We have a customer who rents out handling cells by the month to machine shops, and they want a six-axis handling arm on its own low floor stand. We'd build about 200 a year. It should carry 50 kg at 2000 mm reach (swing axis to wrist centre), with the load's centre up to 150 mm beyond the tool flange and 100 mm off to the side. Give me at least 100°/s on the three big axes and 200°/s on the wrist, 280° of swing at the base, and repeatability within 0.2 mm.

Tools bolt to an ISO 9409-1-100-6-M8 flange. As standard we supply a twin air gripper for parts up to half a kilo each. The drives sit in a separate cabinet, which is another job: 380 V three-phase, 13.5 kW of motors in all, and 6 bar air. The feet must fit a patch 1.1 m square, and the lot, stand and gripper included, must stay under 850 kg so that a one-tonne hoist can shift it. Expect dust and coolant mist.

Renters will crash it. A runaway into the end of travel should cost a cheap part and an hour, not the machine. A fitter on site has to be able to change a motor and get the axis positions back without measuring gear. Aim for $30,000 in parts and assembly, without the cabinet. We have our own machining, sheet metal, welding and paint, and the usual outside firms for castings, forgings, mouldings, extrusions, gear cutting, heat treatment and bought drives.

## Design

**What 50 kg at two metres asks of the shoulder**

I start with the arm stretched out level, because that sizes everything behind it. With an 860 mm lower arm, a 950 mm forearm set 180 mm above the elbow, and the shoulder 190 mm off the swing axis, the wrist centre reaches 190 + 860 + √(950² + 180²) = 2,017 mm. The flange is 185 mm further on. With the brief's offsets the load's centre is 2.18 m from the shoulder, so it asks 50 × 9.81 × 2.18 = 1,070 N m. The arm's own weight adds about 1,850 N m by my mass estimate, so J2 must hold some 2,900 N m.

A 3 kW motor of 19 N m through a 160:1 reducer gives 19 × 160 × 0.8 = 2,430 N m, which isn't enough. A longer motor in the same 180 mm frame, 4.5 kW and 28.6 N m, gives 3,660 N m. That saves me a balancing spring.

J3's drive could sit at the shoulder and work the forearm through a parallel link. Its motor and reducer weigh 42 kg, so leaving them at the elbow costs J2 42 × 9.81 × 0.86 = 354 N m. J2 has that to spare, and a plain chain has fewer joints to wear in rental use. J3 needs about 1,040 N m (645 from the load, the rest estimated weight) against 1,600 N m rated.

For 0.2 mm at the flange I need stiff reducers with little backlash. One arc minute at J2 is 0.58 mm at 2 m, so ordinary planetary units of three minutes or so are out. All six axes get bought cycloidal reducers, whose own main bearings carry the links.

**Getting cables through joints that turn**

J1 and J4 turn in line with the cables, so both get hollow reducers with the motor to one side. At J1 a 30:120 spur pair puts the motor 150 mm off the axis and leaves a 65 mm cable sleeve. At J4 a 45:67 pair puts it 84 mm off and leaves 34 mm. J1's ±160° of twist is spread over 1 m of harness. J2 and J3 have free loops, gripped at both ends.

For the wrist I weigh two layouts. Three motors behind the elbow with nested shafts make a slim wrist, but they need bevel gears and fill the middle of J4. I put the motors in the wrist instead. J6's stands inside the tilting housing. J5's lies across the root of the fork and drives a reducer in one ear by a 25 mm toothed belt, 24 to 56 teeth. At motor peak the belt pulls 9.54 N m / 19.1 mm = 500 N, against 700 N allowed. The other ear holds a ball bearing on a hollow trunnion, through which J6's leads pass.

The load's centre can lie 0.35 m from J5's axis: 172 N m, plus a little for the wrist itself. J5 is rated 243 N m and J4 335 N m. J6 sees 50 × 9.81 × 0.1 = 49 N m against 145 N m.

**Castings, and where iron stops**

At 200 a year, sand castings suit the links. The turret combines a gear chamber, a shoulder cheek and a cable box, which as a weldment would mean many plates, distortion and stress relief. Permanent moulds for pieces this large would be slow to pay back. Sand asks for 1° of draft and 3 mm of stock on machined faces, and I place the seats so that few set-ups reach them.

Base, turret, lower arm and elbow are ductile iron, because stiffness counts there. The lower arm is a closed box 190 by 97 mm at its waist with walls of 9 to 10 mm; at its cable windows J2's peak of 9,310 N m on about 220,000 mm³ gives 42 MPa, where ductile iron yields at 200 or more. The forearm and tilting housing are A356-T6, since every kilogram there loads J2 at more than a metre. At the flutes that let a key reach the forearm's flange screws, a ring 122 mm outside and 108 inside has 68,800 mm³. About 750 N m there at rest makes 11 MPa, and J3's whole peak of 4,000 N m would make 58, against 165 MPa yield. J4's main bearings allow 1,850 N m of tilting: enough at rest, but J3's peak could pass more, so a torque limit for its drive must be worked out before release.

The stand is welded from cut plate, with an 18 mm top that is faced after welding. Its anchors stand 850 mm apart both ways, so J2's peak torque alone pulls about 9,310 / (2 × 0.85) = 5.5 kN on each of two. Sleeves, flanges and the trunnion are turned. The gears are hobbed in tempered 42CrMo4 and then nitrided, so there is no quench to distort them. Flat covers are cut from sheet and lie on foam.

The gripper's bracket is 6061 bar. Each jaw gives 2.3 N m, which is 40 N at the finger's tip, 58 mm from the pivot. With a friction of 0.15 two fingers hold 12 N, and half a kilo weighs 5 N.

**When it runs into the end of its swing**

At full stretch, with the load's centre 2.37 m out, the arm has roughly 790 kg m² about J1, gears and rotor included. At 120°/s that is ½ × 790 × 2.09² = 1.73 kJ. A rigid stop would pass whatever force it takes into the castings, so I make the stop the part that bends. It is a soft S355 pin under the turret, with a 45 mm neck that tapers to 33. Bar this thick is sold from 315 MPa yield up; at a middling 355 MPa the neck's root goes fully plastic at 45³/6 × 355 = 5.4 kN m; on a 93 mm lever that is 58 kN. Absorbing 1.73 kJ then takes about 30 mm of travel. The base's post sees 58 kN × 51 mm on 30,000 mm³, or 99 MPa, about half the iron's yield. A polyurethane ring on the pin takes light touches.

**Putting it together, and back together**

The J1 reducer goes under the turret and the base is bolted to it from below; then the pair stands on the plinth. J1's and J2's motors, the lower arm, the bench-built elbow and the forearm follow. The wrist hangs in the fork on its trunnion, which enters from outside. J5's drive and belt come next, then harness, covers and gripper.

Each of the J1 to J4 motors is held by four flange screws and comes out with its gear on the shaft; the arm must be propped first, as the brake leaves with the motor. A yellow plate beside each of J2's and J3's motors says so, one on the turret's cover and the other on the elbow. J4 and J5 still need such plates, as a load off their axes can swing too. J5's hangs from a slotted plate behind the belt cover, on four screws. J6's whole drive comes out with its tool flange, by sixteen M6 screws round that flange. Its rim overlaps their heads by 0.5 mm, so they stay captive behind it, but 12 mm of unscrewing frees the drive and they have 14. Every axis has a pair of reamed holes for setting zero, 8 mm on the big axes and 6 mm on the wrist. J6's are blind and lie 84 mm apart, so a gauge goes into the box with each robot: a bar with two 6 mm pins, one 14.5 mm longer than the other, as the flange's rim lies that much deeper than the housing's pad. Each reducer has a grease inlet and outlet.

**Against the brief**

- 50 kg at 2000 mm: met, 2,017 mm; holding torque is within rating on all six axes, with link masses estimated.
- Speeds: met, 120, 100 and 120°/s, then 200, 200 and 280. J4's motor is nearest its limit, 2,928 of 3,000 rpm.
- Swing: 320° now, to be checked again with J1's longer stop.
- Repeatability of 0.2 mm: to be tested.
- Flange: met at the bolts, dowel, 63 mm recess and 125 mm rim. A rim of 122 mm would clear the heads of J6's M6 screws, but it would be 3 mm short of the standard.
- 380 V, 13.5 kW, 6 bar: met, with 380 V motors of 2 × 3 + 4.5 + 3 × 1 = 13.5 kW and a gripper made for 6 bar.
- Half-kilo parts: met at rest; grip in fast moves to be tested.
- Floor patch: met, 950 by 920 mm over the feet, within 1,100 square. The stand is low, at 200 mm.
- 850 kg: about 770 kg by estimate, to be weighed.
- Dust and mist: to be tested. The slit cable grommets are the likeliest leak, and must give way to sealed glands if mist gets past them.
- Runaway: missed. On J1 the pin has about 32 mm of travel by estimate, and a soft bar (30 × 355 / 315 = 34 mm), or the drive still pushing, uses all of it. On the other axes, J2 and J3 have tapped pads for stop blocks but no blocks, and the wrist relies on the drives' limits. J2 to J5 must get stops that yield, sized from each axis's crash energy and its reducer's limit; J4's will take some of its 360° of travel. J6 would only tear its air tubes.
- Motor change on site: met, by four screws each on J1 to J5 and sixteen for J6's drive. Zero: met by pins on five axes; J6 waits for its two-pin gauge, which isn't in the model yet.
- $30,000: not costed; quotes for the drives and castings must settle it before release. Serving it are one motor type for J1 and J3, one for J5 and J6, sand patterns instead of permanent moulds, and flat-cut covers.

Some weak spots remain. In a J1 crash with the arm folded, the rotor and gears hold about three quarters of the inertia, so more than 10 kN m can pass through a reducer that allows 4,900 N m in acceleration. Backlash and zero must be checked after each hit. An end switch must cut J1's drive, and the stop must then yield at no more than 4,900 / 0.248 = 19.7 kN, safe whatever the rotor's share, over at least 2.0 kJ / 19.7 kN = 102 mm (½ × 790 × 2.25², at the motor's 3,000 rpm). The extra 70 mm is about 16° of the 20° to spare at each end, so the 280° must be checked. With the standard gripper fitted, its air tubes limit J6 to about half a turn each way, so the drive's limits, now a full turn, must be set to match. The whole robot goes in slings. The two eyes that lift the turret in our shop come out once it stands on the plinth, or someone would hoist 770 kg by them; plugs close their holes, which open into the cable box. The belt cover clears J5's end screw by only 1.1 mm, so its foam mustn't be crushed: the cover's screws need stop collars, still to be drawn.

The model that follows has neither the yielding stops for J2 to J5 nor J1's longer stop and end switch, and it lacks J6's gauge, J4's and J5's warning plates and the belt cover's stop collars. Please don't release it for building until they are in.

design.py (build123d, millimetres) builds the pieces and their assembly, and ends with product, the parts list, where each made piece names the folder of its shop programs. Its other words: bodies: what moves as one, the first standing still; joins: how the copies of a body hold; cables: drawn only; order: each copy with the way it comes from, and how far; show: about six seconds of the product at work; stands: false if it is held, hung or bolted down; mounted: what a wall, door or bench holds; yearly: how many are made in a year; spec: the ratings, loads, sizes and flows of such a product; tools: tool points with their payload. Part 1 of 5:

FILE: design.py
"""Six-axis handling robot, 50 kg at 2000 mm, with its plinth and twin gripper."""

import math
from collections import namedtuple
from functools import cache

from build123d import *


# ---------------------------------------------------------------- axes and pose
PLINTH_HEIGHT = 200
SHOULDER_OFFSET, SHOULDER_HEIGHT = 190, 610
ARM_LENGTH, ELBOW_OFFSET, FOREARM_LENGTH, FLANGE_DISTANCE = 860, 180, 950, 185
ARM_LEAN, FOREARM_DIP = 36, 4.5

# ---------------------------------------------------------------- shop sizes
STOCK = 3  # machining stock on castings
LEAD_IN = 0.8  # chamfer at the mouth of a milled seat
BREAK = 0.5  # chamfer on turned edges
DRILLED = 14  # a smaller hole in a turned piece is left as drilled or reamed
PLAY = {50: 0.04, 100: 0.06, 190: 0.11, 315: 0.14}  # up to this diameter, a pilot is so much under its seat
PRESS = 0.01  # a bearing's journal is so much over its inner ring; outer rings slide into H7 seats
DRAFT = 1  # degrees, on cast walls
GASKET, GASKET_GAP = 2, 1.4  # closed-cell foam under each cover, free and squeezed
MASTER_PIN, SMALL_MASTER_PIN = 8, 6  # slid through a pair of reamed holes to set an axis's zero
PITCH = {3: 0.5, 4: 0.7, 5: 0.8, 6: 1, 8: 1.25, 10: 1.5, 12: 1.75, 16: 2}
CLEARANCE = {3: 3.4, 4: 4.5, 5: 5.5, 6: 6.6, 8: 9, 10: 11, 12: 13.5, 16: 17.5}
HEAD = {3: 5.5, 4: 7, 5: 8.5, 6: 10, 8: 13, 10: 16, 12: 18, 16: 24}  # ISO 4762
KEY_SIZE = {3: 2.5, 4: 3, 5: 4, 6: 5, 8: 6, 10: 8, 12: 10, 16: 14}
COUNTERBORE = {4: 8, 5: 10, 6: 11, 8: 14, 10: 18}

# ---------------------------------------------------------------- bought drives
# Cycloidal reducers. Heights count from the carrier's output face toward the input.
PINNED_CASES, SLOT_TRAVEL, DOWEL_PLAY = (1, 2, 3, 4), 2, 0.04  # these cases carry their dowel; its room along and across its slot
J4_DOWEL_HOLE = 6.2  # too deep in its well for a slot's small cutter, so it is a wide hole
# A screw ring is (pitch circle, count, thread); a dowel stands on the same circle.
Reducer = namedtuple("Reducer", "size ratio kg outside pilot carrier bore length case flange case_ring carrier_ring dowel")
REDUCER = {
    1: Reducer("hollow, size 200, 1960 Nm", 34.86, 55, 347, 300, 260, 80, 102, (10, 95), (46, 76), (322, 12, 12), (190, 12, 16), 10),
    2: Reducer("size 380, 3720 Nm", 160, 42, 295, 250, 222, 56, 128, (22, 116), (66, 96), (275, 16, 12), (170, 12, 16), 10),
    3: Reducer("size 160, 1600 Nm", 145, 22, 238, 200, 180, 56, 104, (20, 94), (52, 76), (220, 16, 10), (136, 12, 12), 8),
    4: Reducer("hollow, single stage, size 25, 445 Nm, tilting moment 1850 Nm", 59, 9, 185, 152, 130, 49, 66, (8, 62), (18, 36), (170, 12, 8), (100, 8, 8), 6),
    5: Reducer("size 42, 410 Nm", 41, 6.3, 159, 133, 118, 30, 65, (10, 55), (36, 50), (146, 12, 6), (90, 8, 8), 6),
    6: Reducer("size 20, 167 Nm", 57, 4.7, 145, 122, 105, 30, 65, (5, 52), (24, 44), (134, 16, 6), (82, 6, 8), 5),
}
FACE_RING = {1: (150, 3), 2: (130, 3), 3: (100, 3), 4: (70, 2), 5: (106, 2), 6: (50, 2)}  # O-ring in each output face: bore, cord
GROOVE_DEPTH, GROOVE_WIDTH = 0.8, 1.4  # of an O-ring's cord
# Input tubes of the hollow reducers: sun gear, its depth in the carrier, flange and its thickness, spigot, wheel screws.
Tube = namedtuple("Tube", "sun depth flange thickness spigot ring")
INPUT_TUBE = {1: Tube(114, 28, 140, 10, 100, (120, 6, 8)), 4: Tube(62, 56, 84, 7, 56, (70, 6, 5))}
TUBE_COLLAR = (68, 6)

# AC servo motors. A key is (width, height, length, depth in the shaft), to DIN 6885.
Motor = namedtuple("Motor", "frame length flange notch pilot pcd m shaft shaft_length key end_thread block block_length cap cap_length socket_at")
MOTOR_180 = Motor(180, 167, 20, 30, 114.3, 200, 12, 35, 79, (10, 8, 45, 5), 12, 70, 48, 68, 17, 85)
MOTOR_180_LONG = MOTOR_180._replace(length=191, socket_at=99)  # 24 more of length for half as much torque again
MOTOR_130 = Motor(130, 117, 13, 22, 110, 145, 8, 22, 45, (6, 6, 25, 3.5), 6, 72, 32, 72, 12, 52)
MOTOR_80 = Motor(80, 96, 8, 14, 70, 90, 5, 19, 35, (6, 6, 20, 3.5), 6, 60, 30, 56, 18, 76)
MOTOR = {1: MOTOR_180, 2: MOTOR_180_LONG, 3: MOTOR_180, 4: MOTOR_130, 5: MOTOR_80, 6: MOTOR_80}
LAMINATION = {180: (168, 110), 130: (86, 53), 80: (74, 50)}  # by frame: the stator's and the rotor's diameter
AIR_GAP = 0.5
MOTOR_PILOT_HEIGHT, SHAFT_SHOULDER, KEY_START = 4, 6, 9
# Plugs: the socket's thread, pitch and length, coupling nut, body, reach along the socket, reach of an angled outlet.
Plug = namedtuple("Plug", "thread pitch socket nut body reach outlet")
POWER_PLUG, ENCODER_PLUG, ROLL_PLUG = Plug(34, 1.5, 12, 42, 35, 62, 58), Plug(22, 1.5, 12, 31, 27, 52, 52), Plug(22, 1.5, 12, 30, 26, 36, 34)
SMALL_PLUG = Plug(12, 1, 8, 15, 12, 24, 0)
# The wrist motors have glands and flying leads, which end in latching plugs behind the cable cover.
POWER_GLAND, ENCODER_GLAND = Plug(14, 0, 8, 20, 14, 8, 0), Plug(12, 0, 8, 15, 12, 8, 0)
LEAD_PLUG, LEAD_ENTRY = {"power": (15, 13, 18), "encoder": (14, 14, 18)}, 7  # width, height and length of each half; how far its cable goes in
MOTOR_PLUGS = {180: (POWER_PLUG, ENCODER_PLUG), 130: (ROLL_PLUG, SMALL_PLUG), 80: (POWER_GLAND, ENCODER_GLAND)}  # by frame
POWER_PAD, ENCODER_PAD = 10, 21  # how far each stands off a large motor
SMALL_PAD = 42  # from the axis of a small motor

# Spur pairs: module, teeth of pinion and wheel, width of the wheel, backlash.
Pair = namedtuple("Pair", "module pinion wheel width backlash")
GEARS = {1: Pair(2, 30, 120, 22, 0.12), 4: Pair(1.5, 45, 67, 16, 0.1)}
GEAR_CENTRES = {n: g.module * (g.pinion + g.wheel) / 2 for n, g in GEARS.items()}
PINION_LENGTH, PINION_WEB = {1: 118, 4: 44}, {1: 12, 4: 4}
WHEEL_WEB, WHEEL_RIM = {1: 12, 4: 7}, {1: (-4, 214), 4: (-2, 88)}  # rim: start and inside diameter
# Ball bearings: bore, outside, width.
CENTRE_BEARING, TRUNNION_BEARING = (90, 115, 13), (75, 95, 10)  # 61818 on J1's input tube, and 61815
PULLEY_BEARING, PILOT_BEARING = (17, 40, 12), (12, 28, 8)  # 6203 and 6001, at the two ends of J5's input gear
PULLEY_SEAL, PULLEY_CIRCLIP = (25, 35, 7), (42.5, 1.85, 1.75)  # DIN 3760; DIN 472: its groove's diameter and width, its thickness
CHAMBER_ROOF = {1: 138, 4: 93}  # of the gear chambers, in the reducers' heights
SLEEVE = {1: (65, 76, 110, 6, (94, 4, 5)), 4: (34, 42, 68, 5, (56, 4, 4))}  # bore, outside, flange, its thickness, screws
SLEEVE_LAND = {1: (135, 70.5), 4: (85, 36.6)}  # where the seal's hardened and ground land begins, and the small end of its lead-in to DIN 3760
SLEEVE_LEAD_IN = 6
SLEEVE_SPAN = {1: (-27, 174), 4: (-25, 109)}
SLEEVE_SEAL = {1: (75, 100, 10), 4: (40, 52, 7)}
SLEEVE_RING = {1: (2, -13), 4: (1.5, -12)}  # cord and height of the O-ring in the sleeve's seat
BELT_PITCH, BELT_TEETH, BELT_WIDTH, BELT_BACK = 5, (24, 56), 25, 1.9  # 590-5GT-25: 700 N allowed, 500 N at the motor's peak
BELT_CENTRES, BELT_AT = 193, 147
PULLEY_OUTSIDE = [teeth * BELT_PITCH / math.pi - 1.14 for teeth in BELT_TEETH]

# Where the reducers' output faces and the motors' flanges lie along their axes.
J1_OUTPUT, J2_OUTPUT, J3_OUTPUT, J4_OUTPUT, J5_OUTPUT, J6_OUTPUT = 190, 214, 172, -212, 68, -167
J1_MOTOR, J2_MOTOR, J3_MOTOR, J4_MOTOR, J5_MOTOR, J6_MOTOR = 422, 56, 42, -93, 134, -88

# ---------------------------------------------------------------- plinth
PLINTH_X, PLINTH_WIDTH, PLINTH_TOP, PLINTH_WALL = (-435, 515), 790, 18, 10
PLINTH_CROSS_X = (-425, -120, 120, 505)
FOOT_SIZE, FOOT_THICKNESS, ANCHOR_HOLE = (150, 100), 20, 22  # at the corners, under a side and an end plate
SKIRT_HEIGHT = PLINTH_HEIGHT - PLINTH_TOP - FOOT_THICKNESS

# ---------------------------------------------------------------- base
LUG = [(190, 83), (250, 152), (250, 190)]  # half of one corner lug
LUG_THICKNESS, LUG_HOLE, BASE_DOWEL_X = 28, (168, 222), 215
BASE_DOWEL, BASE_DOWEL_DEPTH = 12, 14
BASE_FLATS, BASE_CORNER, BASE_DECK, BASE_WALL = 178, 75, 162, 12
BASE_PARTING = 16
BASE_RING = [(0, 142), (350, 142), (385, 158), (381, 258), (373, 262), (0, 262)]
BASE_WELL = [(0, 263), (356, 263), (352, 190), (340, 181), (292, 181), (284, 199), (254, 199), (252, 193),
    (146, 193), (138, 186), (0, 186)]  # the sump in its middle gathers J1's old grease
DRAIN_AT, DRAIN_PAD = (198, 225, 196), (40, 150, 214)  # radius, angle and height; the pad's width, foot and top
J1_OUTLET = (50, -42)
BASE_CEILING, BASE_BOSS = 163, 226
BOX_END, BOX_WIDTH, BOX_FLOOR, BOX_WALL, BOX_MOUTH = 408, 249, 8, 9, (200, 134)
BOX_SCREW_AT = (370, -74)
BOX_CORNER = [(202, 84), (174, 84), (152, 106), (152, 112), (202, 112)]  # cored out between the box's side and the chamber's slanted wall
CABLE_WAY, SIDE_WAY = (182, 72, 65), (59, 95, 30, 70)  # x, height and bore of the harness's clamp; y, z and size of the two beside it
POST_X, POST_WIDTH, POST_TOP = (226, 286), 48, 262
POST_RIB, POST_WEB, BASE_EARTH_RADIUS = 16, (32, 250), 68  # the web's thickness and top
HATCH_AT, HATCH_OPENING, HATCH, HATCH_SCREWS = (302, 127, 91), (160, 84), (186, 110), (173, 97)
CONNECTOR_PLATE, CONNECTOR_PLATE_SCREWS = (240, 150, 3), (222, 124)
CONNECTORS, CONNECTOR_CUTOUT, CONNECTOR_SCREWS = [(38, 45), (38, -24)], (82, 35), (103, 32)  # size 16B housings
AIR_INLET, GREASE_OUTLET, BULKHEAD_HOLE = (-72, 50), (-88, 22), 12.5
EARTH_STUD, EARTH_STUD_AT = (6, 15), (-76, -4)  # pressed into the connector plate, flush with its face
SHEET = 2
BOARD, BOARD_HOLES, BOARD_LIFT = (140, 78, 1.6), (130, 68), 8
BOARD_HEADERS = [(-50 + 20 * k, -24) for k in range(6)]
BOARD_INLET, BOARD_CELLS, HOLDER_PEG = (0, -8), [(-32, 17), (32, 17)], (23.24, -6, 2.64)

# ---------------------------------------------------------------- turret
TURRET_UNDERSIDE, TURRET_PARTING = 266, 295
TURRET_DISC = [(0, 263), (352, 263), (358, 266), (364, 292), (416, 292), (428, 266), (454, 266), (458, 269), (460, TURRET_PARTING),
    (459, 305), (410, 320), (374, 320), (368, 333), (296, 333), (288, 345), (0, 345)]
TURRET_CHAMBER = [(0, 262), (294, 262), (294, 283), (268, 283), (264, 328), (109, 328),
    (109, 338), (73, 338), (73, 359), (81, 359), (81, 378), (0, 378)]
PINION_POCKET = [(0, 432), (108, 432), (106, 396), (74, 372), (71, 294), (0, 294)]
PINION_BRIDGE = (176, 216, 96, 276)  # fills the underside's groove below the pocket: from x, to x, width, underside
CHEEK_RADIUS, CHEEK_Y, CHEEK_FRONT_X = 182, (12, 100), -325
CHEEK_DISH = [(0, 11), (334, 11), (322, 44), (292, 48), (284, 60), (250, 60), (244, 53), (0, 53)]
CHEEK_WELL = [(0, 122), (244, 122), (243, 100), (232, 100), (230, 83), (72, 83), (72, 59), (108, 59), (108, 52), (0, 52)]
CHEEK_POCKET = [(-262, 425), (-215, 408), (-165, 408), (-96, 430), (-96, 350), (-235, 350), (-285, 400)]
CHEEK_LUG = [(-22, 170), (1.5, 203), (2, 226), (60, 226), (61, 160)]
CHEEK_LUG_Y, CHEEK_LUG_RIBS, CHEEK_LUG_HOLES = (56, 80), (8, 40), [(15, 214), (45, 214)]
CHEEK_BLEND, CHEEK_BLEND_X = [(20, 510), (20, 580), (13, 580), (5, 531), (-44, 518), (-44, 510)], (-26, -13)  # y, z
J2_MASTER = (216, 82, 107)  # radius of the pin holes, and their angles on the cheek and on the arm
APRON = [(CHEEK_FRONT_X, 30), (CHEEK_FRONT_X, 12), (-250, -108), (-205, -140), (-125, -188), (-80, -172), (-80, 30)]
APRON_POCKET = [(-268, 12), (-236, -98), (-198, -127), (-124, -172), (-82, -160), (-82, 12)]
APRON_EDGE = [(-330, 510), (-262, 470), (-222, 452), (-212, 392), (-70, 392), (-70, 520), (-330, 520)]
APRON_FLARE, APRON_FLOOR = [(0, 296), (452, 296), (550, 338), (690, 402), (690, 520), (0, 520)], 350
TUNNEL = [(-82, 320), (54, 320), (50.5, 520), (-52, 520), (-82, 492)]
TUNNEL_INSIDE = [(-56, 360), (26, 360), (41, 375), (39, 486), (20, 508), (-28, 508), (-71, 466), (-71, 375)]
TUNNEL_Y, TUNNEL_END_WALL = (-178, 101), 12
TUNNEL_SCREWS = [(-56, 498), (38, 507), (38, 350), (-69, 350)]
TUNNEL_LEADS, LEAD_WALLS, LEAD_HOLE = (-148, 420), (53, -82), 36  # y and z of the side holes for the motor leads, x of their mouths
COVER_BOTTOM, COVER_THICKNESS, COVER_PANEL = 337, 8, 4
COVER_PADS, COVER_PAD_HOLES = (-54, 18), (405, 453)
HARNESS_EXIT, HARNESS_HOLE = (-15, 430), 56
MOTOR_PAD, MOTOR_PAD_Z, MOTOR_LAND = 188, (398, 420), 162
EYES = [(18, -140), (18, 78)]
RIM_LUG, J1_MASTER = (222, 264, 30, 275, 304), 252
J1_GREASE = (68, 104)
# J1's stop pin is the weak link. Its buffer takes a touch at jog speed; in a runaway its neck bends, spares the post, and the pin is renewed.
STOP_RADIUS, STOP_SEAT, STOP_CORE_DEPTH = 248, (60, 106), 108  # the seat's diameter and depth; the pin stands on the ledge round the cored hole
STOP_SHANK, STOP_NECK, STOP_NECK_BLEND = 66, (45, 33, 77), 6  # the neck's two diameters and length: tapered, so that it yields all along
STOP_HEAD, STOP_HEAD_ROUND = (90, 8), 3  # hangs low, to meet the post on a short lever
STOP_BUFFER, STOP_BUFFER_STRETCH = (100, 60, 12), 1  # outside, bore and height
STOP_SCREW, STOP_GROOVE = (8, 20), (56, 9)  # a set screw, and the diameter and width of its groove in the middle of the shank
STOP_BOSS, STOP_BOSS_TOP = 100, (96, 388)  # round the mouth of the pin's seat; diameter and height of its closed end

# ---------------------------------------------------------------- lower arm
ARM_Y, ARM_PARTING, ARM_WAIST, ARM_WALL = (108, 205), 128, 95, 9
ARM_HUB, ARM_HEAD, ARM_FLARE = 174, 134, (560, 300)
ARM_HEAD_TAPER = (138, 108)  # where the head begins to narrow, and its radius at the far face
ARM_HUB_BOSS = [(0, 198), (333, 198), (331, 216), (316, 236), (262, 243), (0, 243)]
ARM_HUB_CUP = [(0, 100), (320, 100), (308, 170), (294, 200), (286, 218), (250, 218), (242, 200), (216, 200), (214, 211), (120, 211), (116, 222), (0, 222)]
ARM_HEAD_CUP = [(0, 100), (248, 100), (245, 134), (210, 156), (206, 162), (174, 162), (172, 169), (90, 169), (86, 180), (0, 180)]
ARM_HUB_SEAT, ARM_HEAD_SEAT, ARM_HUB_RIM, ARM_HEAD_RIM = 240, 194, 203, 165
ARM_WINDOWS, ARM_WINDOW, WINDOW_COVER, WINDOW_SCREWS = (300, 610), 84, 124, (106, 4, 5)
ARM_MARK_PAD = [(-92, 224), (-66, 274), (-28, 248), (-56, 200), (-72, 196)]
ARM_MARK_BOSSES = [(-68, 254), (-46, 240), (-74, 220)]
ARM_MARK_RIB, ARM_HUB_RIB = (8, 205, 26), (190, 52, 74)  # width, direction and length of the bosses' ribs; radius and angles of the hub's
ARM_STOP = [(-12, 232), (16, 286), (64, 280), (52, 250), (56, 208)]
ARM_ELBOW_PAD, ARM_ELBOW_BOSS, ARM_ELBOW_FACE = (0, 692, 26, 30), (62, 700, 27), 99
J3_MASTER = (162, -88)  # radius of the pin holes, and the angle of the elbow's
ARM_EARTH_RADIUS = 118

# ---------------------------------------------------------------- elbow
ELBOW_DISC = [(0, 14), (226, 14), (268, 24), (286, 42), (284, 88), (278, 93), (254, 93), (250, 99), (0, 99)]
ELBOW_WELL = [(0, 100), (194, 100), (194, 80), (186, 80), (184, 66), (72, 66), (72, 45), (108, 45), (108, 38), (0, 38)]
ELBOW_POCKET, ELBOW_POCKET_WALL, ELBOW_POCKET_Y = 196, 11, (-6, 46)
ELBOW_WEB = [(-120, -77), (-219, 95), (-204, 180), (-108, 180), (-108, 152), (-60, 125), (0, 0)]
ELBOW_WEB_Y = (46, 93)
ELBOW_RIB = [(-120, -77), (-219, 95), (-206, 112), (-104, -70)]
ELBOW_RIB_EDGE = [(-6, -80), (-6, -50), (-62, 95), (-62, 130), (50, 130), (50, -80)]  # y, z
ROLL_HOUSING = [(0, -105), (222, -105), (230, -110), (230, -199), (222, -207), (207, -209), (204, -221), (199, -224), (0, -224)]
ROLL_WELL = [(0, -230), (192, -230), (190, -179), (146, -179), (146, -152), (138, -152), (138, -144), (190, -143),
    (198, -139), (198, -123), (190, -119), (38, -119), (38, -85), (0, -85)]
ROLL_BUMP, ROLL_PAD, ROLL_POCKET = (92, -172), 134, (76, -152)
J4_MASTER = (-216, 103)  # x of the pin holes, and the lip's radius there
BRACKET_BOSS = (-14, 36, 34, 97, 150)
# Sheet angles: the foot lies on z = 0 and runs along y from the leg's outer face. Holes are (x, y, d) in the foot and (x, z, d) in the leg.
Angle = namedtuple("Angle", "thickness width foot height foot_holes leg_holes")
CABLE_BRACKET = Angle(3, 44, 36, 34, [(-11, 24, 6.6), (11, 24, 6.6)], [(-13, 25, 6), (13, 25, 6)])
LOOP_BRACKET = Angle(3, 80, 54, 84, [(28, 20, 6.6), (28, 42, 6.6)], [(0, 46, HARNESS_HOLE)])
CLAMP_BRACKET = Angle(2, 44, 19, 54, [(-12, 13, 4.5), (12, 13, 4.5)], [(0, 32, 30)])
ELBOW_MARK, ELBOW_MARK_SCREWS = (-20, 32, 74, 93, -172), 17
CABLE_BRACKET_AT, LOOP_BRACKET_AT = (11, 36), (-20, 116)

# ---------------------------------------------------------------- forearm and wrist
# Sections along the forearm from the wrist centre: x, near side, far side, half height, fullness.
FOREARM_ROWS = [(130, -98, 150, 69, 4.6), (175, -100, 150, 69, 4.6), (220, -100, 144, 69, 4), (265, -93, 118, 68.5, 3),
    (310, -78, 86, 68, 2.3), (355, -69, 70, 67.5, 2), (400, -67.5, 67.5, 67.5, 2)]
FOREARM_WALL, FOREARM_FLANGE, FOREARM_SPIGOT, FOREARM_RING = 7, (168, 14), (120, 5), (148, 8, 10)
FLUTE_RADIUS, FLUTE_FLOOR, FLUTE_START = 55, 61, 648  # each flute leads a key to one flange screw
FLANGE_WASHER, BACK_FACE = (10.5, 20, 2), (63, 95, 2)  # under each washer a disc cutter faces the flange: its diameter, its radius from the axis, the stock
ROLL_FLANGE, ROLL_FLANGE_THICKNESS = 180, 20
FOREARM_END = FOREARM_LENGTH + J4_OUTPUT - ROLL_FLANGE_THICKNESS
FORK_GAP, NEAR_FACE, FAR_FACE = 75, -105, 177
NEAR_EAR, FAR_EAR, EAR_TAIL, EAR_WALL = 80, 93, 72, 10
NEAR_FLOOR, MOTOR_WINDOW = -88, (102, 86)
PLUG_WINDOW, BELT_CASE_STEP = (142, 234, 84), 124  # from x, to x, height; where the belt case's floor rises to the motor plate
CLAMP_BRACKET_X = 229
LEAD_CLAMP, LEAD_CLAMP_AT, LEAD_CLAMP_HOLES = (12, 40, 14), 116, (12, 8)  # the holes' offset and height
FOREARM_BOSSES, VALVE_AT = [(205, 83), (448, 78)], (380, 75)
BUMPER, BUMPER_AT = (30, 36, 10), (160, 10, -72)
EAR_LUG, J5_MASTER = (4, 28, -90, 91), (16, 84)  # from x, to x, outer face and top; x and z of its pin hole
MOTOR_PLATE, MOTOR_PLATE_SCREWS, MOTOR_PLATE_TRAVEL = (116, 6), (22, 98), 4
TILT_BARREL, TILT_Y, TILT_WALL, TILT_FOOT, TILT_SHOULDER = 144, (-62, 52), 8, -105, -76
TILT_HUBS = (98, -72, 134, 72)  # diameter and face of the trunnion's hub, then of the reducer's
TILT_WINDOW, TILT_OPENING, TILT_WINDOW_AT, TILT_WINDOW_SCREWS = (74, 76), (44, 56), (78, -56), (58, 64)
TILT_LUG = (-58, -42, 20, 92)  # carries J5's pin hole: from y, to y, width and reach
TRUNNION_BORE, TRUNNION_Y, TRUNNION_RING, LINER_WALL = 50, (-66, -91), (63, 6, 4), 1.5
J5_SCREW_SINK, J5_ENGAGED = 21, 16  # the carrier's screws go two diameters into the aluminium
J6_MASTER, J6_PAD = (225, -90, -174), (77, 12, 14)  # angle and heights of two holes for a gauge, in the housing's pad and the tool flange; the pad's radius and face
J6_GREASE = (90, 55.5, 112.5, -6, 12)  # angle and height of the inlet in the adapter, then of the outlet in the tool flange, and where that turns up
ADAPTER_SPIGOT = 120
TOOL_PCD, TOOL_RECESS, TOOL_DOWEL = 100, (63, 6), 8  # ISO 9409-1-100-6-M8

# ---------------------------------------------------------------- gripper
TOOL_DIAMETER, DISC_THICKNESS = 125, 11
STEM, STEM_LENGTH, STEM_FOOT, STEM_SPIGOT = 35, 70, (58, 5), (12, 4)
STEM_TOP_RING, STEM_FOOT_RING = (25, 4, 5), (47, 4, 5)
BEAM, GRIPPER_SPACING = (50, 256, 16), 152
GRIPPER_PLATE, GRIPPER_PLATE_SCREWS, GRIPPER_SCREWS = (64, 70, 14), (32, 54), 30
GRIPPER_BODY, JAW_PIVOT, JAW, FINGER = (46, 36, 86), (13, -76), (9, 12, 46), (8, 24, 36)
DISC_Z = -FLANGE_DISTANCE - DISC_THICKNESS
BEAM_Z = DISC_Z - STEM_LENGTH
PLATE_Z = BEAM_Z - BEAM[2]
GRIPPER_Z = PLATE_Z - GRIPPER_PLATE[2]

# ---------------------------------------------------------------- harness
POWER_CABLE, ENCODER_CABLE = {1: 12, 2: 12, 3: 12, 4: 10, 5: 10, 6: 10}, {1: 6, 2: 6, 3: 6, 4: 6, 5: 5.5, 6: 5.5}
MOTOR_LEAD = {"power": 7, "encoder": 5.5}  # the wrist motors' own leads: loose cores in a sleeve
# Where each cable lies in the harness's section
POWER_LANE = {1: (15, -15), 2: (-15, -15), 3: (0, -17), 4: (0, 16), 5: (4, -4), 6: (-4, 4)}
ENCODER_LANE = {1: (20, 9), 2: (-20, 9), 3: (14, 0), 4: (-14, 0), 5: (5.5, 5.5), 6: (-5.5, -5.5)}
CONDUIT, CONDUIT_LANES = 27, {3: [(0, -5.5), (8, 2)], 4: [(0, 6), (-8, 2)]}  # power and encoder, behind the elbow
LOOP_SLEEVE = 49  # braid round the loops of J2 and J3
AIR_TUBE, GRIPPER_TUBE, GREASE_TUBE, AIR_LANE = 8, 6, 8, (-12, 19)
EARTH_LEAD, EARTH_LANE = 4, (12, 11)
BUSH_LANES = {1: [(-3, -4), (2, 8)], 2: [(-3, 4), (2, -8), (8, 1)]}  # power, encoder and air, where they leave the turret
BRANCHES, BRANCH_LENGTH, BRANCH_PORTS, TUBE_SOCKET = [(160, -115, -432), (181, -95, -434)], 36, (-5.5, 5.5), 14
CLAMP_LENGTH, CLAMP_SQUEEZE, ROLL_BUNDLE = 20, 2, 22
TIE_WIDTH, TIE_SPAN = 2.5, 6.4
GROMMET_LIP, BUSH_COLLAR, TERMINAL = 3, 3, (1, 18, 6)  # a ring terminal: thickness, reach, barrel

# ---------------------------------------------------------------- frames
UP, DOWN = Location(), Rot(180, 0, 0)
FAR, NEAR = Rot(-90, 0, 0), Rot(90, 0, 0)  # z along +y, along -y
BACK, FRONT = Rot(0, 90, 0), Rot(0, -90, 0)  # z along +x, along -x
BASE = Pos(0, 0, PLINTH_HEIGHT)
SHOULDER = Pos(-SHOULDER_OFFSET, 0, SHOULDER_HEIGHT)
ARM = BASE * SHOULDER * Rot(0, ARM_LEAN, 0)
ELBOW = ARM * Pos(0, 0, ARM_LENGTH) * Rot(0, -ARM_LEAN - FOREARM_DIP, 0)
FOREARM = ELBOW * Pos(-FOREARM_LENGTH, 0, ELBOW_OFFSET)
WRIST = FOREARM * Rot(0, FOREARM_DIP, 0)
ROLL_AXIS = Pos(0, 0, ELBOW_OFFSET) * BACK

# Each reducer's case and carrier, and each motor, in the coordinates of the link that holds it.
CASE_AT = {
    1: Pos(0, 0, J1_OUTPUT),
    2: SHOULDER * Pos(0, J2_OUTPUT, 0) * NEAR,
    3: Pos(0, J3_OUTPUT, 0) * NEAR,
    4: ROLL_AXIS * Pos(0, 0, J4_OUTPUT),
    5: Pos(0, J5_OUTPUT, 0) * FAR,
    6: Pos(0, 0, J6_OUTPUT),
}
CARRIER_AT = {**CASE_AT, 2: Pos(0, J2_OUTPUT, 0) * NEAR, 3: Pos(0, J3_OUTPUT, ARM_LENGTH) * NEAR, 4: Pos(FOREARM_LENGTH + J4_OUTPUT, 0, 0) * BACK}
MOTOR_AT = {
    1: Pos(GEAR_CENTRES[1], 0, J1_MOTOR) * Rot(0, 0, -90) * DOWN,
    2: SHOULDER * Pos(0, J2_MOTOR, 0) * FAR * Rot(0, 0, 90),
    3: Pos(0, J3_MOTOR, 0) * FAR,
    4: Pos(J4_MOTOR, -GEAR_CENTRES[4], ELBOW_OFFSET) * FRONT * Rot(0, 0, -90),
    5: Pos(BELT_CENTRES, J5_MOTOR, 0) * FAR,
    6: Pos(0, 0, J6_MOTOR) * Rot(0, 0, -90) * DOWN,
}
CASE_LINK = {1: BASE, 2: BASE, 3: ELBOW, 4: ELBOW, 5: FOREARM, 6: WRIST}
CARRIER_LINK = {1: BASE, 2: ARM, 3: ARM, 4: FOREARM, 5: WRIST, 6: WRIST}
CASE = {n: CASE_LINK[n] * CASE_AT[n] for n in REDUCER}
CARRIER = {n: CARRIER_LINK[n] * CARRIER_AT[n] for n in REDUCER}
DRIVE = {n: CASE_LINK[n] * MOTOR_AT[n] for n in MOTOR}

CONNECTOR_FACE = Location(Plane((BOX_END, 0, (BOX_FLOOR + BASE_DECK) / 2), x_dir=(0, 1, 0), z_dir=(1, 0, 0)))
HATCH_FACE = Pos(HATCH_AT) * FAR
ON_GASKET = Pos(0, 0, GASKET_GAP)
BOARD_AT = HATCH_FACE * ON_GASKET * Pos(0, 0, SHEET - BOARD_LIFT) * DOWN
WINDOW_FACES = [Pos(0, ARM_Y[1] + 2, z) * FAR for z in ARM_WINDOWS]
HARNESS_FACE = Pos(HARNESS_EXIT[0], TUNNEL_Y[1], HARNESS_EXIT[1]) * FAR
TILT_WINDOW_FACE = Location(Plane((TILT_WINDOW_AT[0], 0, TILT_WINDOW_AT[1]), x_dir=(0, 1, 0), z_dir=(1, 0, 0)))
GRIPPERS = [Pos(0, side * GRIPPER_SPACING / 2, GRIPPER_Z) for side in (-1, 1)]
JAWS = [gripper * Rot(0, 0, turn) * Pos(JAW_PIVOT[0], 0, JAW_PIVOT[1]) for gripper in GRIPPERS for turn in (0, 180)]


# ================================================================ features
# A hole's place lies on the face it is drilled from, with z out of the metal.
Hole = namedtuple("Hole", "place d depth through thread thread_depth reamed sink point", defaults=(False, 0, 0, False, None, 140))
# A milled seat: its floor lies at place; size is a diameter, or a face's length and width.
Seat = namedtuple("Seat", "place size height cored rough fit", defaults=(0, 0, False))
PinSlot = namedtuple("PinSlot", "place length width depth")  # along its place's x


def polar(radius, angle):
    return radius * math.cos(math.radians(angle)), radius * math.sin(math.radians(angle))


def corners(length, width):
    return [(x * length / 2, y * width / 2) for x, y in ((1, 1), (-1, 1), (-1, -1), (1, -1))]


def pilot(seat):
    return seat - next(play for size, play in PLAY.items() if seat <= size)


def spots(frame, points, z=0, way=UP):
    return [frame * Pos(x, y, z) * way for x, y in points]


def ring(frame, pattern, z=0, way=UP, start=None):
    """The places of a screw ring, which begins half a step from the x axis."""
    pcd, count = pattern[:2]
    first = 180 / count if start is None else start
    return spots(frame, [polar(pcd / 2, first + 360 * k / count) for k in range(count)], z, way)


def pin_place(frame, pattern, z=0, way=UP, angle=0):
    return spots(frame, [polar(pattern[0] / 2, angle)], z, way)


def tapped(places, m, engaged, through=False):
    core = round(m - PITCH[m], 1)
    if through:
        return [Hole(p, core, engaged, True, m, engaged) for p in places]
    thread = math.ceil(engaged + 1.5 * PITCH[m])
    return [Hole(p, core, thread + math.ceil(1.6 * PITCH[m]), False, m, thread) for p in places]


def clear(places, m, depth, sunk=0):
    return [Hole(p, CLEARANCE[m], depth, True, sink=(COUNTERBORE[m], sunk) if sunk else None) for p in places]


def reamed(places, d, depth, through=False):
    return [Hole(p, d, depth, through, reamed=True) for p in places]


def twist_drilled(holes):
    """Blind holes that end in the sharper point of a plain twist drill."""
    return [h._replace(point=118) for h in holes]


def faced(place, size, cored=0):
    return Seat(place, size, STOCK + 0.5, cored)


def bored(mouth, d, depth, cored=None, rough=None, fit=True):
    rough = rough or d - 2 * STOCK
    return Seat(mouth * Pos(0, 0, -depth), d, depth, rough if cored is None else cored, rough, fit)


def steps(start, rows, edge=BREAK, inside=False):
    """A turned surface as (diameter, z) points, from rows of (diameter, z where it ends), with its outer edges broken.

    A row with a third size is a cone that ends at that diameter."""
    way, points = (-1 if inside else 1), []
    for k, (d, end, *cone) in enumerate(rows):
        begin = rows[k - 1][1] if k else start
        drops = [min(2 * edge, way * (d - rows[i][0]) * (d > DRILLED or not inside)) if 0 <= i < len(rows) else 2 * edge for i in (k - 1, k + 1)]
        if cone:
            points.append((cone[0], end))
            continue
        points += [(d - way * drops[0], begin), (d, begin + edge)] if d and drops[0] > 0 else [(d, begin)]
        points += [(d, end - edge), (d - way * drops[1], end)] if d and drops[1] > 0 else [(d, end)]
    return points


def revolved(profile, frame=UP, mode=Mode.ADD, blend=0, hollow=False):
    """Revolves (diameter, z) points about the frame's z axis; blend rounds the corners of a cast profile, except a hollow's mouth."""
    with BuildSketch(Plane.XZ) as section:
        add(outline([(d / 2, z) for d, z in profile], blend, keep=lambda p: p.X == 0 or (hollow or mode is Mode.SUBTRACT) and p.Y == profile[0][1]))
    return add(frame * revolve(section.sketch, Axis.Z, mode=Mode.PRIVATE), mode=mode)


def outline(points, radius=0, keep=lambda p: False):
    """A face from corner points, each corner rounded as far as its sides allow."""
    points = [Vector(p) for p, before in zip(points, points[-1:] + points[:-1]) if math.dist(p, before) > 1e-6]
    if sum(a.cross(b).Z for a, b in zip(points, points[1:] + points[:1])) < 0:
        points.reverse()
    turns = []
    for before, here, after in zip(points[-1:] + points[:-1], points, points[1:] + points[:1]):
        a, b = before - here, after - here
        half = math.acos(max(-1, min(1, a.normalized().dot(b.normalized())))) / 2
        if not radius or keep(here) or half > 1.5:
            turns.append([here])
            continue
        reach = min(radius / math.tan(half), 0.45 * a.length, 0.45 * b.length)
        crown = (a.normalized() + b.normalized()).normalized() * reach * (1 - math.sin(half)) / math.cos(half)
        turns.append([here + a.normalized() * reach, here + crown, here + b.normalized() * reach])
    arcs = [Edge.make_three_point_arc(*t) for t in turns if len(t) == 3]
    sides = [Edge.make_line(t[-1], u[0]) for t, u in zip(turns, turns[1:] + turns[:1])]
    face = Face(Wire(sides + arcs))
    return face if face.normal_at().Z > 0 else -face


def octagon(size, corner, radius=0):
    a, b = size / 2, size / 2 - corner
    return outline([(a, -b), (a, b), (b, a), (-b, a), (-a, b), (-a, -b), (-b, -a), (b, -a)], radius)


def prism(face, start, end, frame=UP, mode=Mode.ADD, taper=0):
    """Extrudes a face from start to end along the frame's z axis."""
    solid = extrude(Pos(0, 0, start) * face, abs(end - start), dir=(0, 0, 1 if end > start else -1), taper=taper, mode=Mode.PRIVATE)
    return add(frame * solid, mode=mode)


def across(face, y0, y1, frame=UP, mode=Mode.ADD, taper=0):
    """Extrudes a side view (x, z) from y0 to y1."""
    return prism(face, -y0, -y1, frame * NEAR, mode, taper)


def rod(d, start, end, frame=UP, mode=Mode.ADD):
    return revolved([(0, start), (d, start), (d, end), (0, end)], frame, mode)


def block(x0, x1, y0, y1, z0, z1, radius=0, frame=UP, mode=Mode.ADD, taper=0):
    return prism(outline([(x0, y0), (x1, y0), (x1, y1), (x0, y1)], radius), z0, z1, frame, mode, taper)


def drawn_in(height):
    """How far the draft draws a wall in over this height."""
    return height * math.tan(math.radians(DRAFT))


def drafted(profile, frame=UP, blend=0):
    """A revolved boss that is parted in its own plane x = 0: its flat ends fall away to both sides."""
    low, high, reach = profile[0][1], profile[-1][1], max(d for d, _ in profile)
    ends = [(x, z + way * drawn_in(abs(x))) for z, way in ((low, 1), (high, -1)) for x in (-way * reach, 0, way * reach)]
    with BuildPart(mode=Mode.PRIVATE) as boss:
        revolved([(d, z - 0.1 * (z == low) + 0.1 * (z == high)) for d, z in profile], blend=blend)
        across(outline(ends), -reach, reach, mode=Mode.INTERSECT)
    return add(frame * boss.part)


def hollowed(body, rooms):
    with BuildPart() as casting:
        add(body)
        for room in rooms.values():
            add(room, mode=Mode.SUBTRACT)
    return casting.part


def face_groove(bore, cord, frame=UP):
    """An O-ring's groove in the face z = 0, with the metal below it."""
    revolved([(bore + cord + side * GROOVE_WIDTH * cord, z) for side, z in ((-1, 1), (-1, -GROOVE_DEPTH * cord), (1, -GROOVE_DEPTH * cord), (1, 1))],
        frame, Mode.SUBTRACT)


def shaft_groove(seat, cord, at):
    """Diameter, start and end of an O-ring's groove in a pilot."""
    return round(seat - 2 * GROOVE_DEPTH * cord, 1), at - GROOVE_WIDTH * cord / 2, at + GROOVE_WIDTH * cord / 2


def cut_groove(d, start, end):
    revolved([(d, start), (d + 10, start), (d + 10, end), (d, end)], mode=Mode.SUBTRACT)


def blend_in(casting, radius):
    """Rounds the corners where the last feature meets the casting."""
    fillet(casting.edges(Select.NEW), radius)


def turned(shape, frame=UP):
    start, outside, inside = shape
    return revolved(steps(start, outside) + steps(start, inside, inside=True)[::-1], frame)


def drill(holes):
    tools = []
    for h in holes:
        mouth = h.sink[0] if h.sink else h.thread or h.d
        profile = [(0, 0.5), (mouth, 0.5)]
        if h.sink:
            profile += [(mouth, -h.sink[1]), (h.d, -h.sink[1])]
        if h.through:
            profile += [(h.thread or h.d, -h.depth - 0.5), (0, -h.depth - 0.5)]
        else:
            profile += [(h.thread, -h.thread_depth), (h.d, -h.thread_depth)] if h.thread else []
            profile += [(h.d, -h.depth), (0, -h.depth - h.d / 2 / math.tan(math.radians(h.point / 2)))]
        tools.append(h.place * revolved(profile, mode=Mode.PRIVATE))
    add(tools, mode=Mode.SUBTRACT)


def mill(seats):
    for s in seats.values():
        if isinstance(s.size, tuple):
            prism(outline(corners(*s.size)), 0, s.height, s.place, Mode.SUBTRACT)
        elif s.fit:
            revolved([(0, 0), (s.size, 0), (s.size, s.height - LEAD_IN), (s.size + 2 * LEAD_IN, s.height), (0, s.height)], s.place, Mode.SUBTRACT)
        else:
            rod(s.size, 0, s.height, s.place, Mode.SUBTRACT)


def machined(casting, seats, holes, slots=()):
    with BuildPart() as piece:
        add(casting)
        mill(seats)
        drill(holes)
        for slot in slots:
            with BuildSketch(Plane(slot.place)):
                SlotOverall(slot.length, slot.width)
            extrude(amount=-slot.depth, mode=Mode.SUBTRACT)
    return piece.part


def lathe_piece(shape, holes=()):
    with BuildPart() as piece:
        turned(shape)
        if holes:
            drill(holes)
    return piece.part


def plate(face, thickness, holes=()):
    with BuildPart() as piece:
        prism(face, 0, thickness)
        if holes:
            drill(holes)
    return piece.part


def pierced(face, circles=(), windows=()):
    """A flat blank with round holes (x, y, d) and other cut-outs."""
    with BuildSketch() as blank:
        add(face)
        for x, y, d in circles:
            with Locations((x, y)):
                Circle(d / 2, mode=Mode.SUBTRACT)
        for window in windows:
            add(window, mode=Mode.SUBTRACT)
    return blank.sketch.face()


def disc(d):
    return Face(Wire.make_circle(d / 2))


def screw_holes(points, m):
    return [(x, y, CLEARANCE[m]) for x, y in points]


def radial(frame, radius, angle, z):
    """The place of a hole that points at the frame's z axis."""
    return frame * Rot(0, 0, angle) * Pos(radius, 0, z) * BACK


def make_angle(angle):
    t = angle.thickness
    with BuildPart() as piece:
        with BuildSketch(Plane.YZ) as section:
            add(outline([(0, 0), (angle.foot, 0), (angle.foot, t), (t, t), (t, angle.height), (0, angle.height)]))
            fillet(section.vertices().sort_by_distance((t, t))[0], t)
            fillet(section.vertices().sort_by_distance((0, 0))[0], 2 * t)
        extrude(amount=angle.width / 2, both=True)
        drill([Hole(Pos(x, y, t), d, t, True) for x, y, d in angle.foot_holes] + [Hole(Pos(x, 0, z) * NEAR, d, t, True) for x, z, d in angle.leg_holes])
    return piece.part


def foot_holes(angle, z):
    return [Pos(x, y, z) for x, y, _ in angle.foot_holes]

def leg_hole(angle):
    """The middle of the leg's large hole."""
    x, z, _ = angle.leg_holes[0]
    return Pos(x, angle.thickness / 2, z)


def ring_points(pattern):
    return [(p.position.X, p.position.Y) for p in ring(UP, pattern)]


def case_holes(n, engaged):
    """Tapped ring under a reducer's flange, where its screws come from the output side."""
    r = REDUCER[n]
    return tapped(ring(CASE_AT[n], r.case_ring, r.flange[1], DOWN), r.case_ring[2], engaged)


def case_slot(n):
    """The seat centres a reducer's case. Its dowel only sets the angle, so it stands in a slot that points at the axis"""
    r = REDUCER[n]
    return PinSlot(*pin_place(CASE_AT[n], r.case_ring, r.flange[1], DOWN), r.dowel + SLOT_TRAVEL, r.dowel + DOWEL_PLAY, r.dowel + 3)


def carrier_holes(n, frame, thickness, sunk=0, start=None):
    """Screw ring and dowel hole of a link that is bolted to a carrier."""
    r = REDUCER[n]
    passages = clear(ring(frame, r.carrier_ring, -thickness, DOWN, start), r.carrier_ring[2], thickness, sunk)
    return passages + reamed(pin_place(frame, r.carrier_ring, angle=CARRIER_DOWEL[n]), r.dowel, r.dowel + 2)


def motor_ring(n, frame=None, z=0):
    return ring(frame or MOTOR_AT[n], (MOTOR[n].pcd, 4), z, DOWN)


def motor_seat(n, rough, cored=None):
    return bored(MOTOR_AT[n] * DOWN, MOTOR[n].pilot, MOTOR_PILOT_HEIGHT + 2, cored, rough)


CARRIER_START = {**dict.fromkeys(REDUCER), 6: 15}
CARRIER_DOWEL = {**dict.fromkeys(REDUCER, 0), 6: 45}


# ================================================================ plinth
BASE_SCREWS = [(x * LUG_HOLE[0], y * LUG_HOLE[1]) for x in (-1, 1) for y in (-1, 1)]
BASE_DOWELS = [polar(BASE_DOWEL_X * math.sqrt(2) - 30, angle) for angle in (45, 135)]
PLINTH_HOLES = tapped(spots(UP, BASE_SCREWS, PLINTH_TOP), 16, PLINTH_TOP, True) + reamed(spots(UP, BASE_DOWELS, PLINTH_TOP), BASE_DOWEL, 13)
PLINTH_STOCK, PLINTH_CORNER = 2, 10  # the top is faced after welding, with clamps on its round corners


def plinth_top_blank():
    return outline([(x, y * PLINTH_WIDTH / 2) for x, y in ((PLINTH_X[0], -1), (PLINTH_X[1], -1), (PLINTH_X[1], 1), (PLINTH_X[0], 1))], PLINTH_CORNER)


def plinth_side_blank():
    return outline(corners(PLINTH_X[1] - PLINTH_X[0] - PLINTH_WALL, SKIRT_HEIGHT))


def plinth_cross_blank():
    return outline(corners(PLINTH_WIDTH - 3 * PLINTH_WALL, SKIRT_HEIGHT))


def plinth_foot_blank():
    return pierced(outline(corners(*FOOT_SIZE), 10), [(FOOT_SIZE[0] / 2 - 35, 0, ANCHOR_HOLE)])


def make_plinth_top():
    return plate(plinth_top_blank(), PLINTH_TOP, PLINTH_HOLES)


def make_plinth_side():
    return plate(plinth_side_blank(), PLINTH_WALL)


def make_plinth_cross_plate():
    return plate(plinth_cross_blank(), PLINTH_WALL)


def make_plinth_foot():
    return plate(plinth_foot_blank(), FOOT_THICKNESS)


# ================================================================ base
def quartered(half):
    """An outline with four-fold symmetry, from the points of one half corner."""
    quarter = half + [(y, x) for x, y in half[::-1]]
    return [p for turn in (lambda x, y: (x, y), lambda x, y: (-y, x), lambda x, y: (-x, -y), lambda x, y: (y, -x)) for p in (turn(*q) for q in quarter)]


CONNECTOR_PLATE_POINTS = corners(*CONNECTOR_PLATE_SCREWS) + [(x * CONNECTOR_PLATE_SCREWS[0] / 2, 0) for x in (-1, 1)]
BASE_DRAIN = radial(UP, *DRAIN_AT) * Rot(0, -DRAFT, 0)
BASE_EARTH = Pos(BASE_EARTH_RADIUS, 0, BASE_CEILING) * DOWN * Rot(0, 0, -90)
BASE_OUTLET = Pos(*J1_OUTLET, BASE_CEILING) * DOWN
POST_FACE, BOX_SCREW = Pos(sum(POST_X) / 2, 0, POST_TOP), Pos(*BOX_SCREW_AT, BASE_DECK)
HATCH_STOCK, SUMP_DEPTH = 4.5, BASE_WELL[-1][1] - BASE_CEILING
LUG_GRIP = LUG_THICKNESS - 2
LUG_SEATS = spots(UP, quartered([LUG_HOLE[::-1]]), LUG_GRIP)
BASE_SEATS = {
    "foot": faced(DOWN, (2 * LUG[1][0] + 4, 2 * LUG[1][0] + 4)),
    "screw land": faced(Pos(0, 0, BASE_CEILING) * DOWN, BASE_BOSS + 8, 60),
    "carrier rim": faced(CASE_AT[1] * Pos(0, 0, 6), 300, 240),
    "carrier seat": bored(CASE_AT[1] * Pos(0, 0, 6), REDUCER[1].carrier, 6, 60),
    "sleeve bore": bored(Pos(0, 0, BASE_CEILING) * DOWN, SLEEVE[1][1], SUMP_DEPTH + 1),
    **{f"spot face {k}": Seat(p, 32, 3) for k, p in enumerate(LUG_SEATS, 1)},
    "connector face": faced(CONNECTOR_FACE, (BOX_WIDTH + 4, BASE_DECK - BOX_FLOOR + 4)),
    "hatch face": Seat(HATCH_FACE, (HATCH[0] + 8, HATCH[1] + 4), HATCH_STOCK + 0.5),
}
# One dowel places the base on the plinth. The other only sets its angle, so it stands in a slot that points at the first
BASE_SLOT = PinSlot(*spots(UP, BASE_DOWELS[1:], 0, DOWN), BASE_DOWEL + SLOT_TRAVEL, BASE_DOWEL + DOWEL_PLAY, BASE_DOWEL_DEPTH)
BASE_HOLES = (
    clear(LUG_SEATS, 16, LUG_GRIP)
    + reamed(spots(UP, BASE_DOWELS[:1], 0, DOWN), BASE_DOWEL, BASE_DOWEL_DEPTH)
    + carrier_holes(1, CARRIER_AT[1], J1_OUTPUT - BASE_CEILING)
    + tapped(ring(UP, SLEEVE[1][4], BASE_CEILING, DOWN), 5, 10)
    + tapped(spots(CONNECTOR_FACE, CONNECTOR_PLATE_POINTS), 6, 9)
    + tapped(spots(HATCH_FACE, corners(*HATCH_SCREWS)), 5, BOX_WALL + 6, True)
    + tapped([BASE_DRAIN], 10, 25, True)
    + tapped([BASE_OUTLET], 10, SUMP_DEPTH + 3, True)
    + tapped([BOX_SCREW], 6, BOX_WALL, True)
    + reamed([Pos(J1_MASTER, 0, POST_TOP)], MASTER_PIN, 12)
    + tapped([BASE_EARTH], 6, 9)
)


@cache
def base_body():
    half, (radius, angle, height), (pad, pad_foot, pad_top) = BOX_WIDTH / 2, DRAIN_AT, DRAIN_PAD
    side = [(half - drawn_in(abs(z - BASE_PARTING)), z) for z in (BOX_FLOOR, BASE_PARTING, BASE_DECK)]
    with BuildPart() as casting:
        for end in (-STOCK, LUG_THICKNESS):
            prism(outline(quartered(LUG), 12), BASE_PARTING, end, taper=2 * DRAFT)
        prism(octagon(2 * BASE_FLATS + 2, BASE_FLATS - BASE_CORNER, 12), LUG_THICKNESS - 2, BASE_DECK - 8, taper=DRAFT)
        blend_in(casting, 8)
        revolved(BASE_RING, blend=4)
        section = outline(side + [(-y, z) for y, z in side[::-1]], 8)
        prism(section, 120, BOX_END + STOCK, Location(Plane.YZ))
        x, y, z = HATCH_AT
        block(x - HATCH[0] / 2 - 3, x + HATCH[0] / 2 + 3, half - BOX_WALL, y + HATCH_STOCK, BASE_PARTING, z + HATCH[1] / 2 + 1, 4, taper=DRAFT)
        prism(outline(corners(POST_X[1] - POST_X[0], POST_WIDTH), 6), 0, BASE_DECK - POST_TOP - 2, POST_FACE, taper=-1.5)
        blend_in(casting, 8)
        block(radius - 16, POST_X[0] + 6, -POST_WEB[0] / 2, POST_WEB[0] / 2, BASE_DECK - 2, POST_WEB[1], taper=DRAFT)
        block(radius - 16, radius + drawn_in(height - pad_foot), -pad / 2, pad / 2, pad_foot, pad_top, 4, Rot(0, 0, angle), taper=DRAFT)
        revolved(BASE_WELL, mode=Mode.SUBTRACT, blend=3)
    return casting.part


@cache
def base_rooms():
    """The chamber under J1, and the connector box with its hatch and its three ways into the chamber."""
    half, inside, roof = BOX_WIDTH / 2 - 2, BASE_DECK - BOX_FLOOR - 2 * BOX_WALL, BASE_DECK - BOX_WALL
    with BuildPart() as chamber:
        prism(octagon(2 * (BASE_FLATS - BASE_WALL), BASE_FLATS - BASE_CORNER - 6, 12), -STOCK - 1, BASE_CEILING - 22, taper=DRAFT)
        revolved([(0, 136), (326, 136), (306, BASE_CEILING + 3), (BASE_BOSS + 10, BASE_CEILING + 3), (BASE_BOSS, BASE_CEILING - STOCK), (0, BASE_CEILING - STOCK)], blend=5)
        rod(SLEEVE[1][1] - 2 * STOCK, BASE_CEILING - 10, J1_OUTPUT)
    with BuildPart() as box:
        prism(outline(corners(2 * (half - BOX_WALL), inside), 6), 200 - BOX_END, -18, CONNECTOR_FACE)
        prism(outline(corners(*BOX_MOUTH), 6), -20, STOCK + 1, CONNECTOR_FACE)
        for side in (-1, 1):
            prism(outline([(x, side * y) for x, y in BOX_CORNER], 6, keep=lambda p: p.X == BOX_CORNER[0][0]), LUG_THICKNESS, roof - BOX_WALL)
        rib = [(POST_X[0] - 4, roof + 2), (POST_X[0], roof - POST_RIB), (POST_X[1], roof - POST_RIB), (POST_X[1] + 4, roof + 2)]
        across(outline(rib, 4), -half, half - 30, mode=Mode.SUBTRACT)  # stiffens the roof under the stop post
        prism(outline(corners(*HATCH_OPENING), 10), -20, HATCH_STOCK + 1, HATCH_FACE)
        ways = [Pos(0, CABLE_WAY[1]) * disc(CABLE_WAY[2])] + [Pos(side * SIDE_WAY[0], SIDE_WAY[1]) * outline(corners(*SIDE_WAY[2:]), 10) for side in (-1, 1)]
        for way in ways:
            prism(way, 150, 202, Location(Plane.YZ))
    return {"chamber": chamber.part, "box": box.part}


@cache
def base_casting():
    return hollowed(base_body(), base_rooms())


def make_base():
    return machined(base_casting(), BASE_SEATS, BASE_HOLES, [BASE_SLOT])


CONNECTOR_POINTS = [(x + dx, y + dy) for x, y in CONNECTORS for dx, dy in corners(*CONNECTOR_SCREWS)]
STANDOFF_HOLES = [Hole(p, 4.2, SHEET, True) for p in spots(UP, corners(*BOARD_HOLES), SHEET)]
STUD_HOLES = [Hole(Pos(*EARTH_STUD_AT, CONNECTOR_PLATE[2]), EARTH_STUD[0], CONNECTOR_PLATE[2], True)]


def connector_plate_blank():
    cutouts = [Pos(x, y) * outline(corners(*CONNECTOR_CUTOUT), 2) for x, y in CONNECTORS]
    return pierced(outline(corners(*CONNECTOR_PLATE[:2]), 6),
        screw_holes(CONNECTOR_PLATE_POINTS, 6) + screw_holes(CONNECTOR_POINTS, 4) + [(*at, BULKHEAD_HOLE) for at in (AIR_INLET, GREASE_OUTLET)], cutouts)


def make_connector_plate():
    return plate(connector_plate_blank(), CONNECTOR_PLATE[2], STUD_HOLES)


def connector_gasket_blank():
    return pierced(outline(corners(*CONNECTOR_PLATE[:2]), 6), screw_holes(CONNECTOR_PLATE_POINTS, 6), [outline(corners(*BOX_MOUTH), 6)])


def make_connector_gasket():
    return plate(connector_gasket_blank(), GASKET)


def battery_hatch_blank():
    return pierced(outline(corners(*HATCH), 8), screw_holes(corners(*HATCH_SCREWS), 5))


def make_battery_hatch():
    return plate(battery_hatch_blank(), SHEET, STANDOFF_HOLES)


def hatch_gasket_blank():
    return pierced(battery_hatch_blank(), windows=[outline(corners(*HATCH_OPENING), 10)])


def make_hatch_gasket():
    return plate(hatch_gasket_blank(), GASKET)


def make_encoder_board():
    pegs = [(x + side * HOLDER_PEG[0], y + side * HOLDER_PEG[1], HOLDER_PEG[2]) for x, y in BOARD_CELLS for side in (-1, 1)]
    return plate(pierced(outline(corners(*BOARD[:2])), [(x, y, 3.2) for x, y in corners(*BOARD_HOLES)] + pegs), BOARD[2])


# ================================================================ turret
def seal_mouth(n):
    """J1's centre gear has a bearing in the roof, before the sleeve's seal; J4's runs in the reducer's own."""
    return CASE_AT[n] * Pos(0, 0, CHAMBER_ROOF[n] + CENTRE_BEARING[2] * (n == 1)) * DOWN


def sleeve_seats(n):
    """The seat of the sleeve's seal and the passage beyond it, bored from the reducer's side."""
    shaft, seal, width = SLEEVE_SEAL[n]
    cored = shaft + 4 - 2 * STOCK
    return {
        "seal seat": bored(seal_mouth(n), seal, width + 2, cored, cored),
        "sleeve passage": bored(seal_mouth(n) * Pos(0, 0, -width - 2), shaft + 4, 8 if n == 1 else 21, fit=False),
    }


def case_seats(n, land):
    r = REDUCER[n]
    mouth = CASE_AT[n] * Pos(0, 0, r.flange[1]) * DOWN
    return {f"J{n} reducer land": faced(mouth, land, r.pilot - 10), f"J{n} reducer seat": bored(mouth, r.pilot, r.case[1] - r.flange[1] + 1, r.pilot - 46)}


COVER_FACE = Pos(0, TUNNEL_Y[0], 0) * NEAR
TUNNEL_MIDDLE = Pos(-15, 0, 428)
EYE_PLACES = spots(UP, EYES, 532)
TURRET_GREASE = [SHOULDER * Pos(0, J2_MOTOR, 0) * NEAR * Pos(*polar(108, 90)), Pos(*J1_GREASE, TURRET_DISC[-1][1])]
STOP_DOG = Pos(-STOP_RADIUS, 0, TURRET_UNDERSIDE) * DOWN
STOP_GROOVE_Z = STOP_SHANK / 2 - STOP_SEAT[1]
STOP_SCREW_AT = radial(Pos(-STOP_RADIUS, 0, TURRET_UNDERSIDE), STOP_GROOVE[0] / 2 + STOP_SCREW[1], 180, -STOP_GROOVE_Z)
CHEEK_LUG_FACE = SHOULDER * Pos(0, CHEEK_LUG_Y[0], 0) * NEAR
TURRET_SEATS = {
    **case_seats(1, 360),
    "bearing seat": bored(CASE_AT[1] * Pos(0, 0, CHAMBER_ROOF[1]) * DOWN, *CENTRE_BEARING[1:], SLEEVE_SEAL[1][0] - 2),
    **sleeve_seats(1),
    "stop pin seat": bored(STOP_DOG, *STOP_SEAT),
    "J1 motor land": faced(MOTOR_AT[1] * DOWN, (MOTOR_LAND, MOTOR_LAND)),
    "J1 motor seat": motor_seat(1, 108),
    "J2 motor land": faced(MOTOR_AT[2] * DOWN, 252, 100),
    "J2 motor seat": motor_seat(2, 108, 72),
    **case_seats(2, 310),
    "cover face": faced(TUNNEL_MIDDLE * Pos(0, TUNNEL_Y[0], 0) * NEAR, (140, 186)),
    "harness window": faced(HARNESS_FACE, WINDOW_COVER + 6, ARM_WINDOW - 10),
}
TURRET_HOLES = (
    case_holes(1, 20)
    + case_holes(2, 20)
    + tapped(motor_ring(1), 12, J1_MOTOR - MOTOR_PAD_Z[0], True)
    + tapped(motor_ring(2), 12, 15)
    + tapped(spots(COVER_FACE, TUNNEL_SCREWS), 8, 12)
    + tapped(ring(HARNESS_FACE, WINDOW_SCREWS), 5, TUNNEL_END_WALL, True)
    + tapped(EYE_PLACES, 10, 24, True)
    + tapped(TURRET_GREASE[:1], 10, 28, True)
    + tapped(TURRET_GREASE[1:], 10, 18, True)
    + tapped([STOP_SCREW_AT * Pos(0, 0, 1)], STOP_SCREW[0], STOP_SCREW[1], True)
    + tapped(spots(CHEEK_LUG_FACE, CHEEK_LUG_HOLES), 6, 10)
    + reamed(spots(CHEEK_LUG_FACE, [polar(*J2_MASTER[:2])]), MASTER_PIN, CHEEK_LUG_Y[1] - CHEEK_LUG_Y[0], True)
    + reamed([Pos(J1_MASTER, 0, RIM_LUG[3]) * DOWN], MASTER_PIN, RIM_LUG[4] - RIM_LUG[3], True)
)
PINION_AXIS = Pos(GEAR_CENTRES[1], 0, 0)
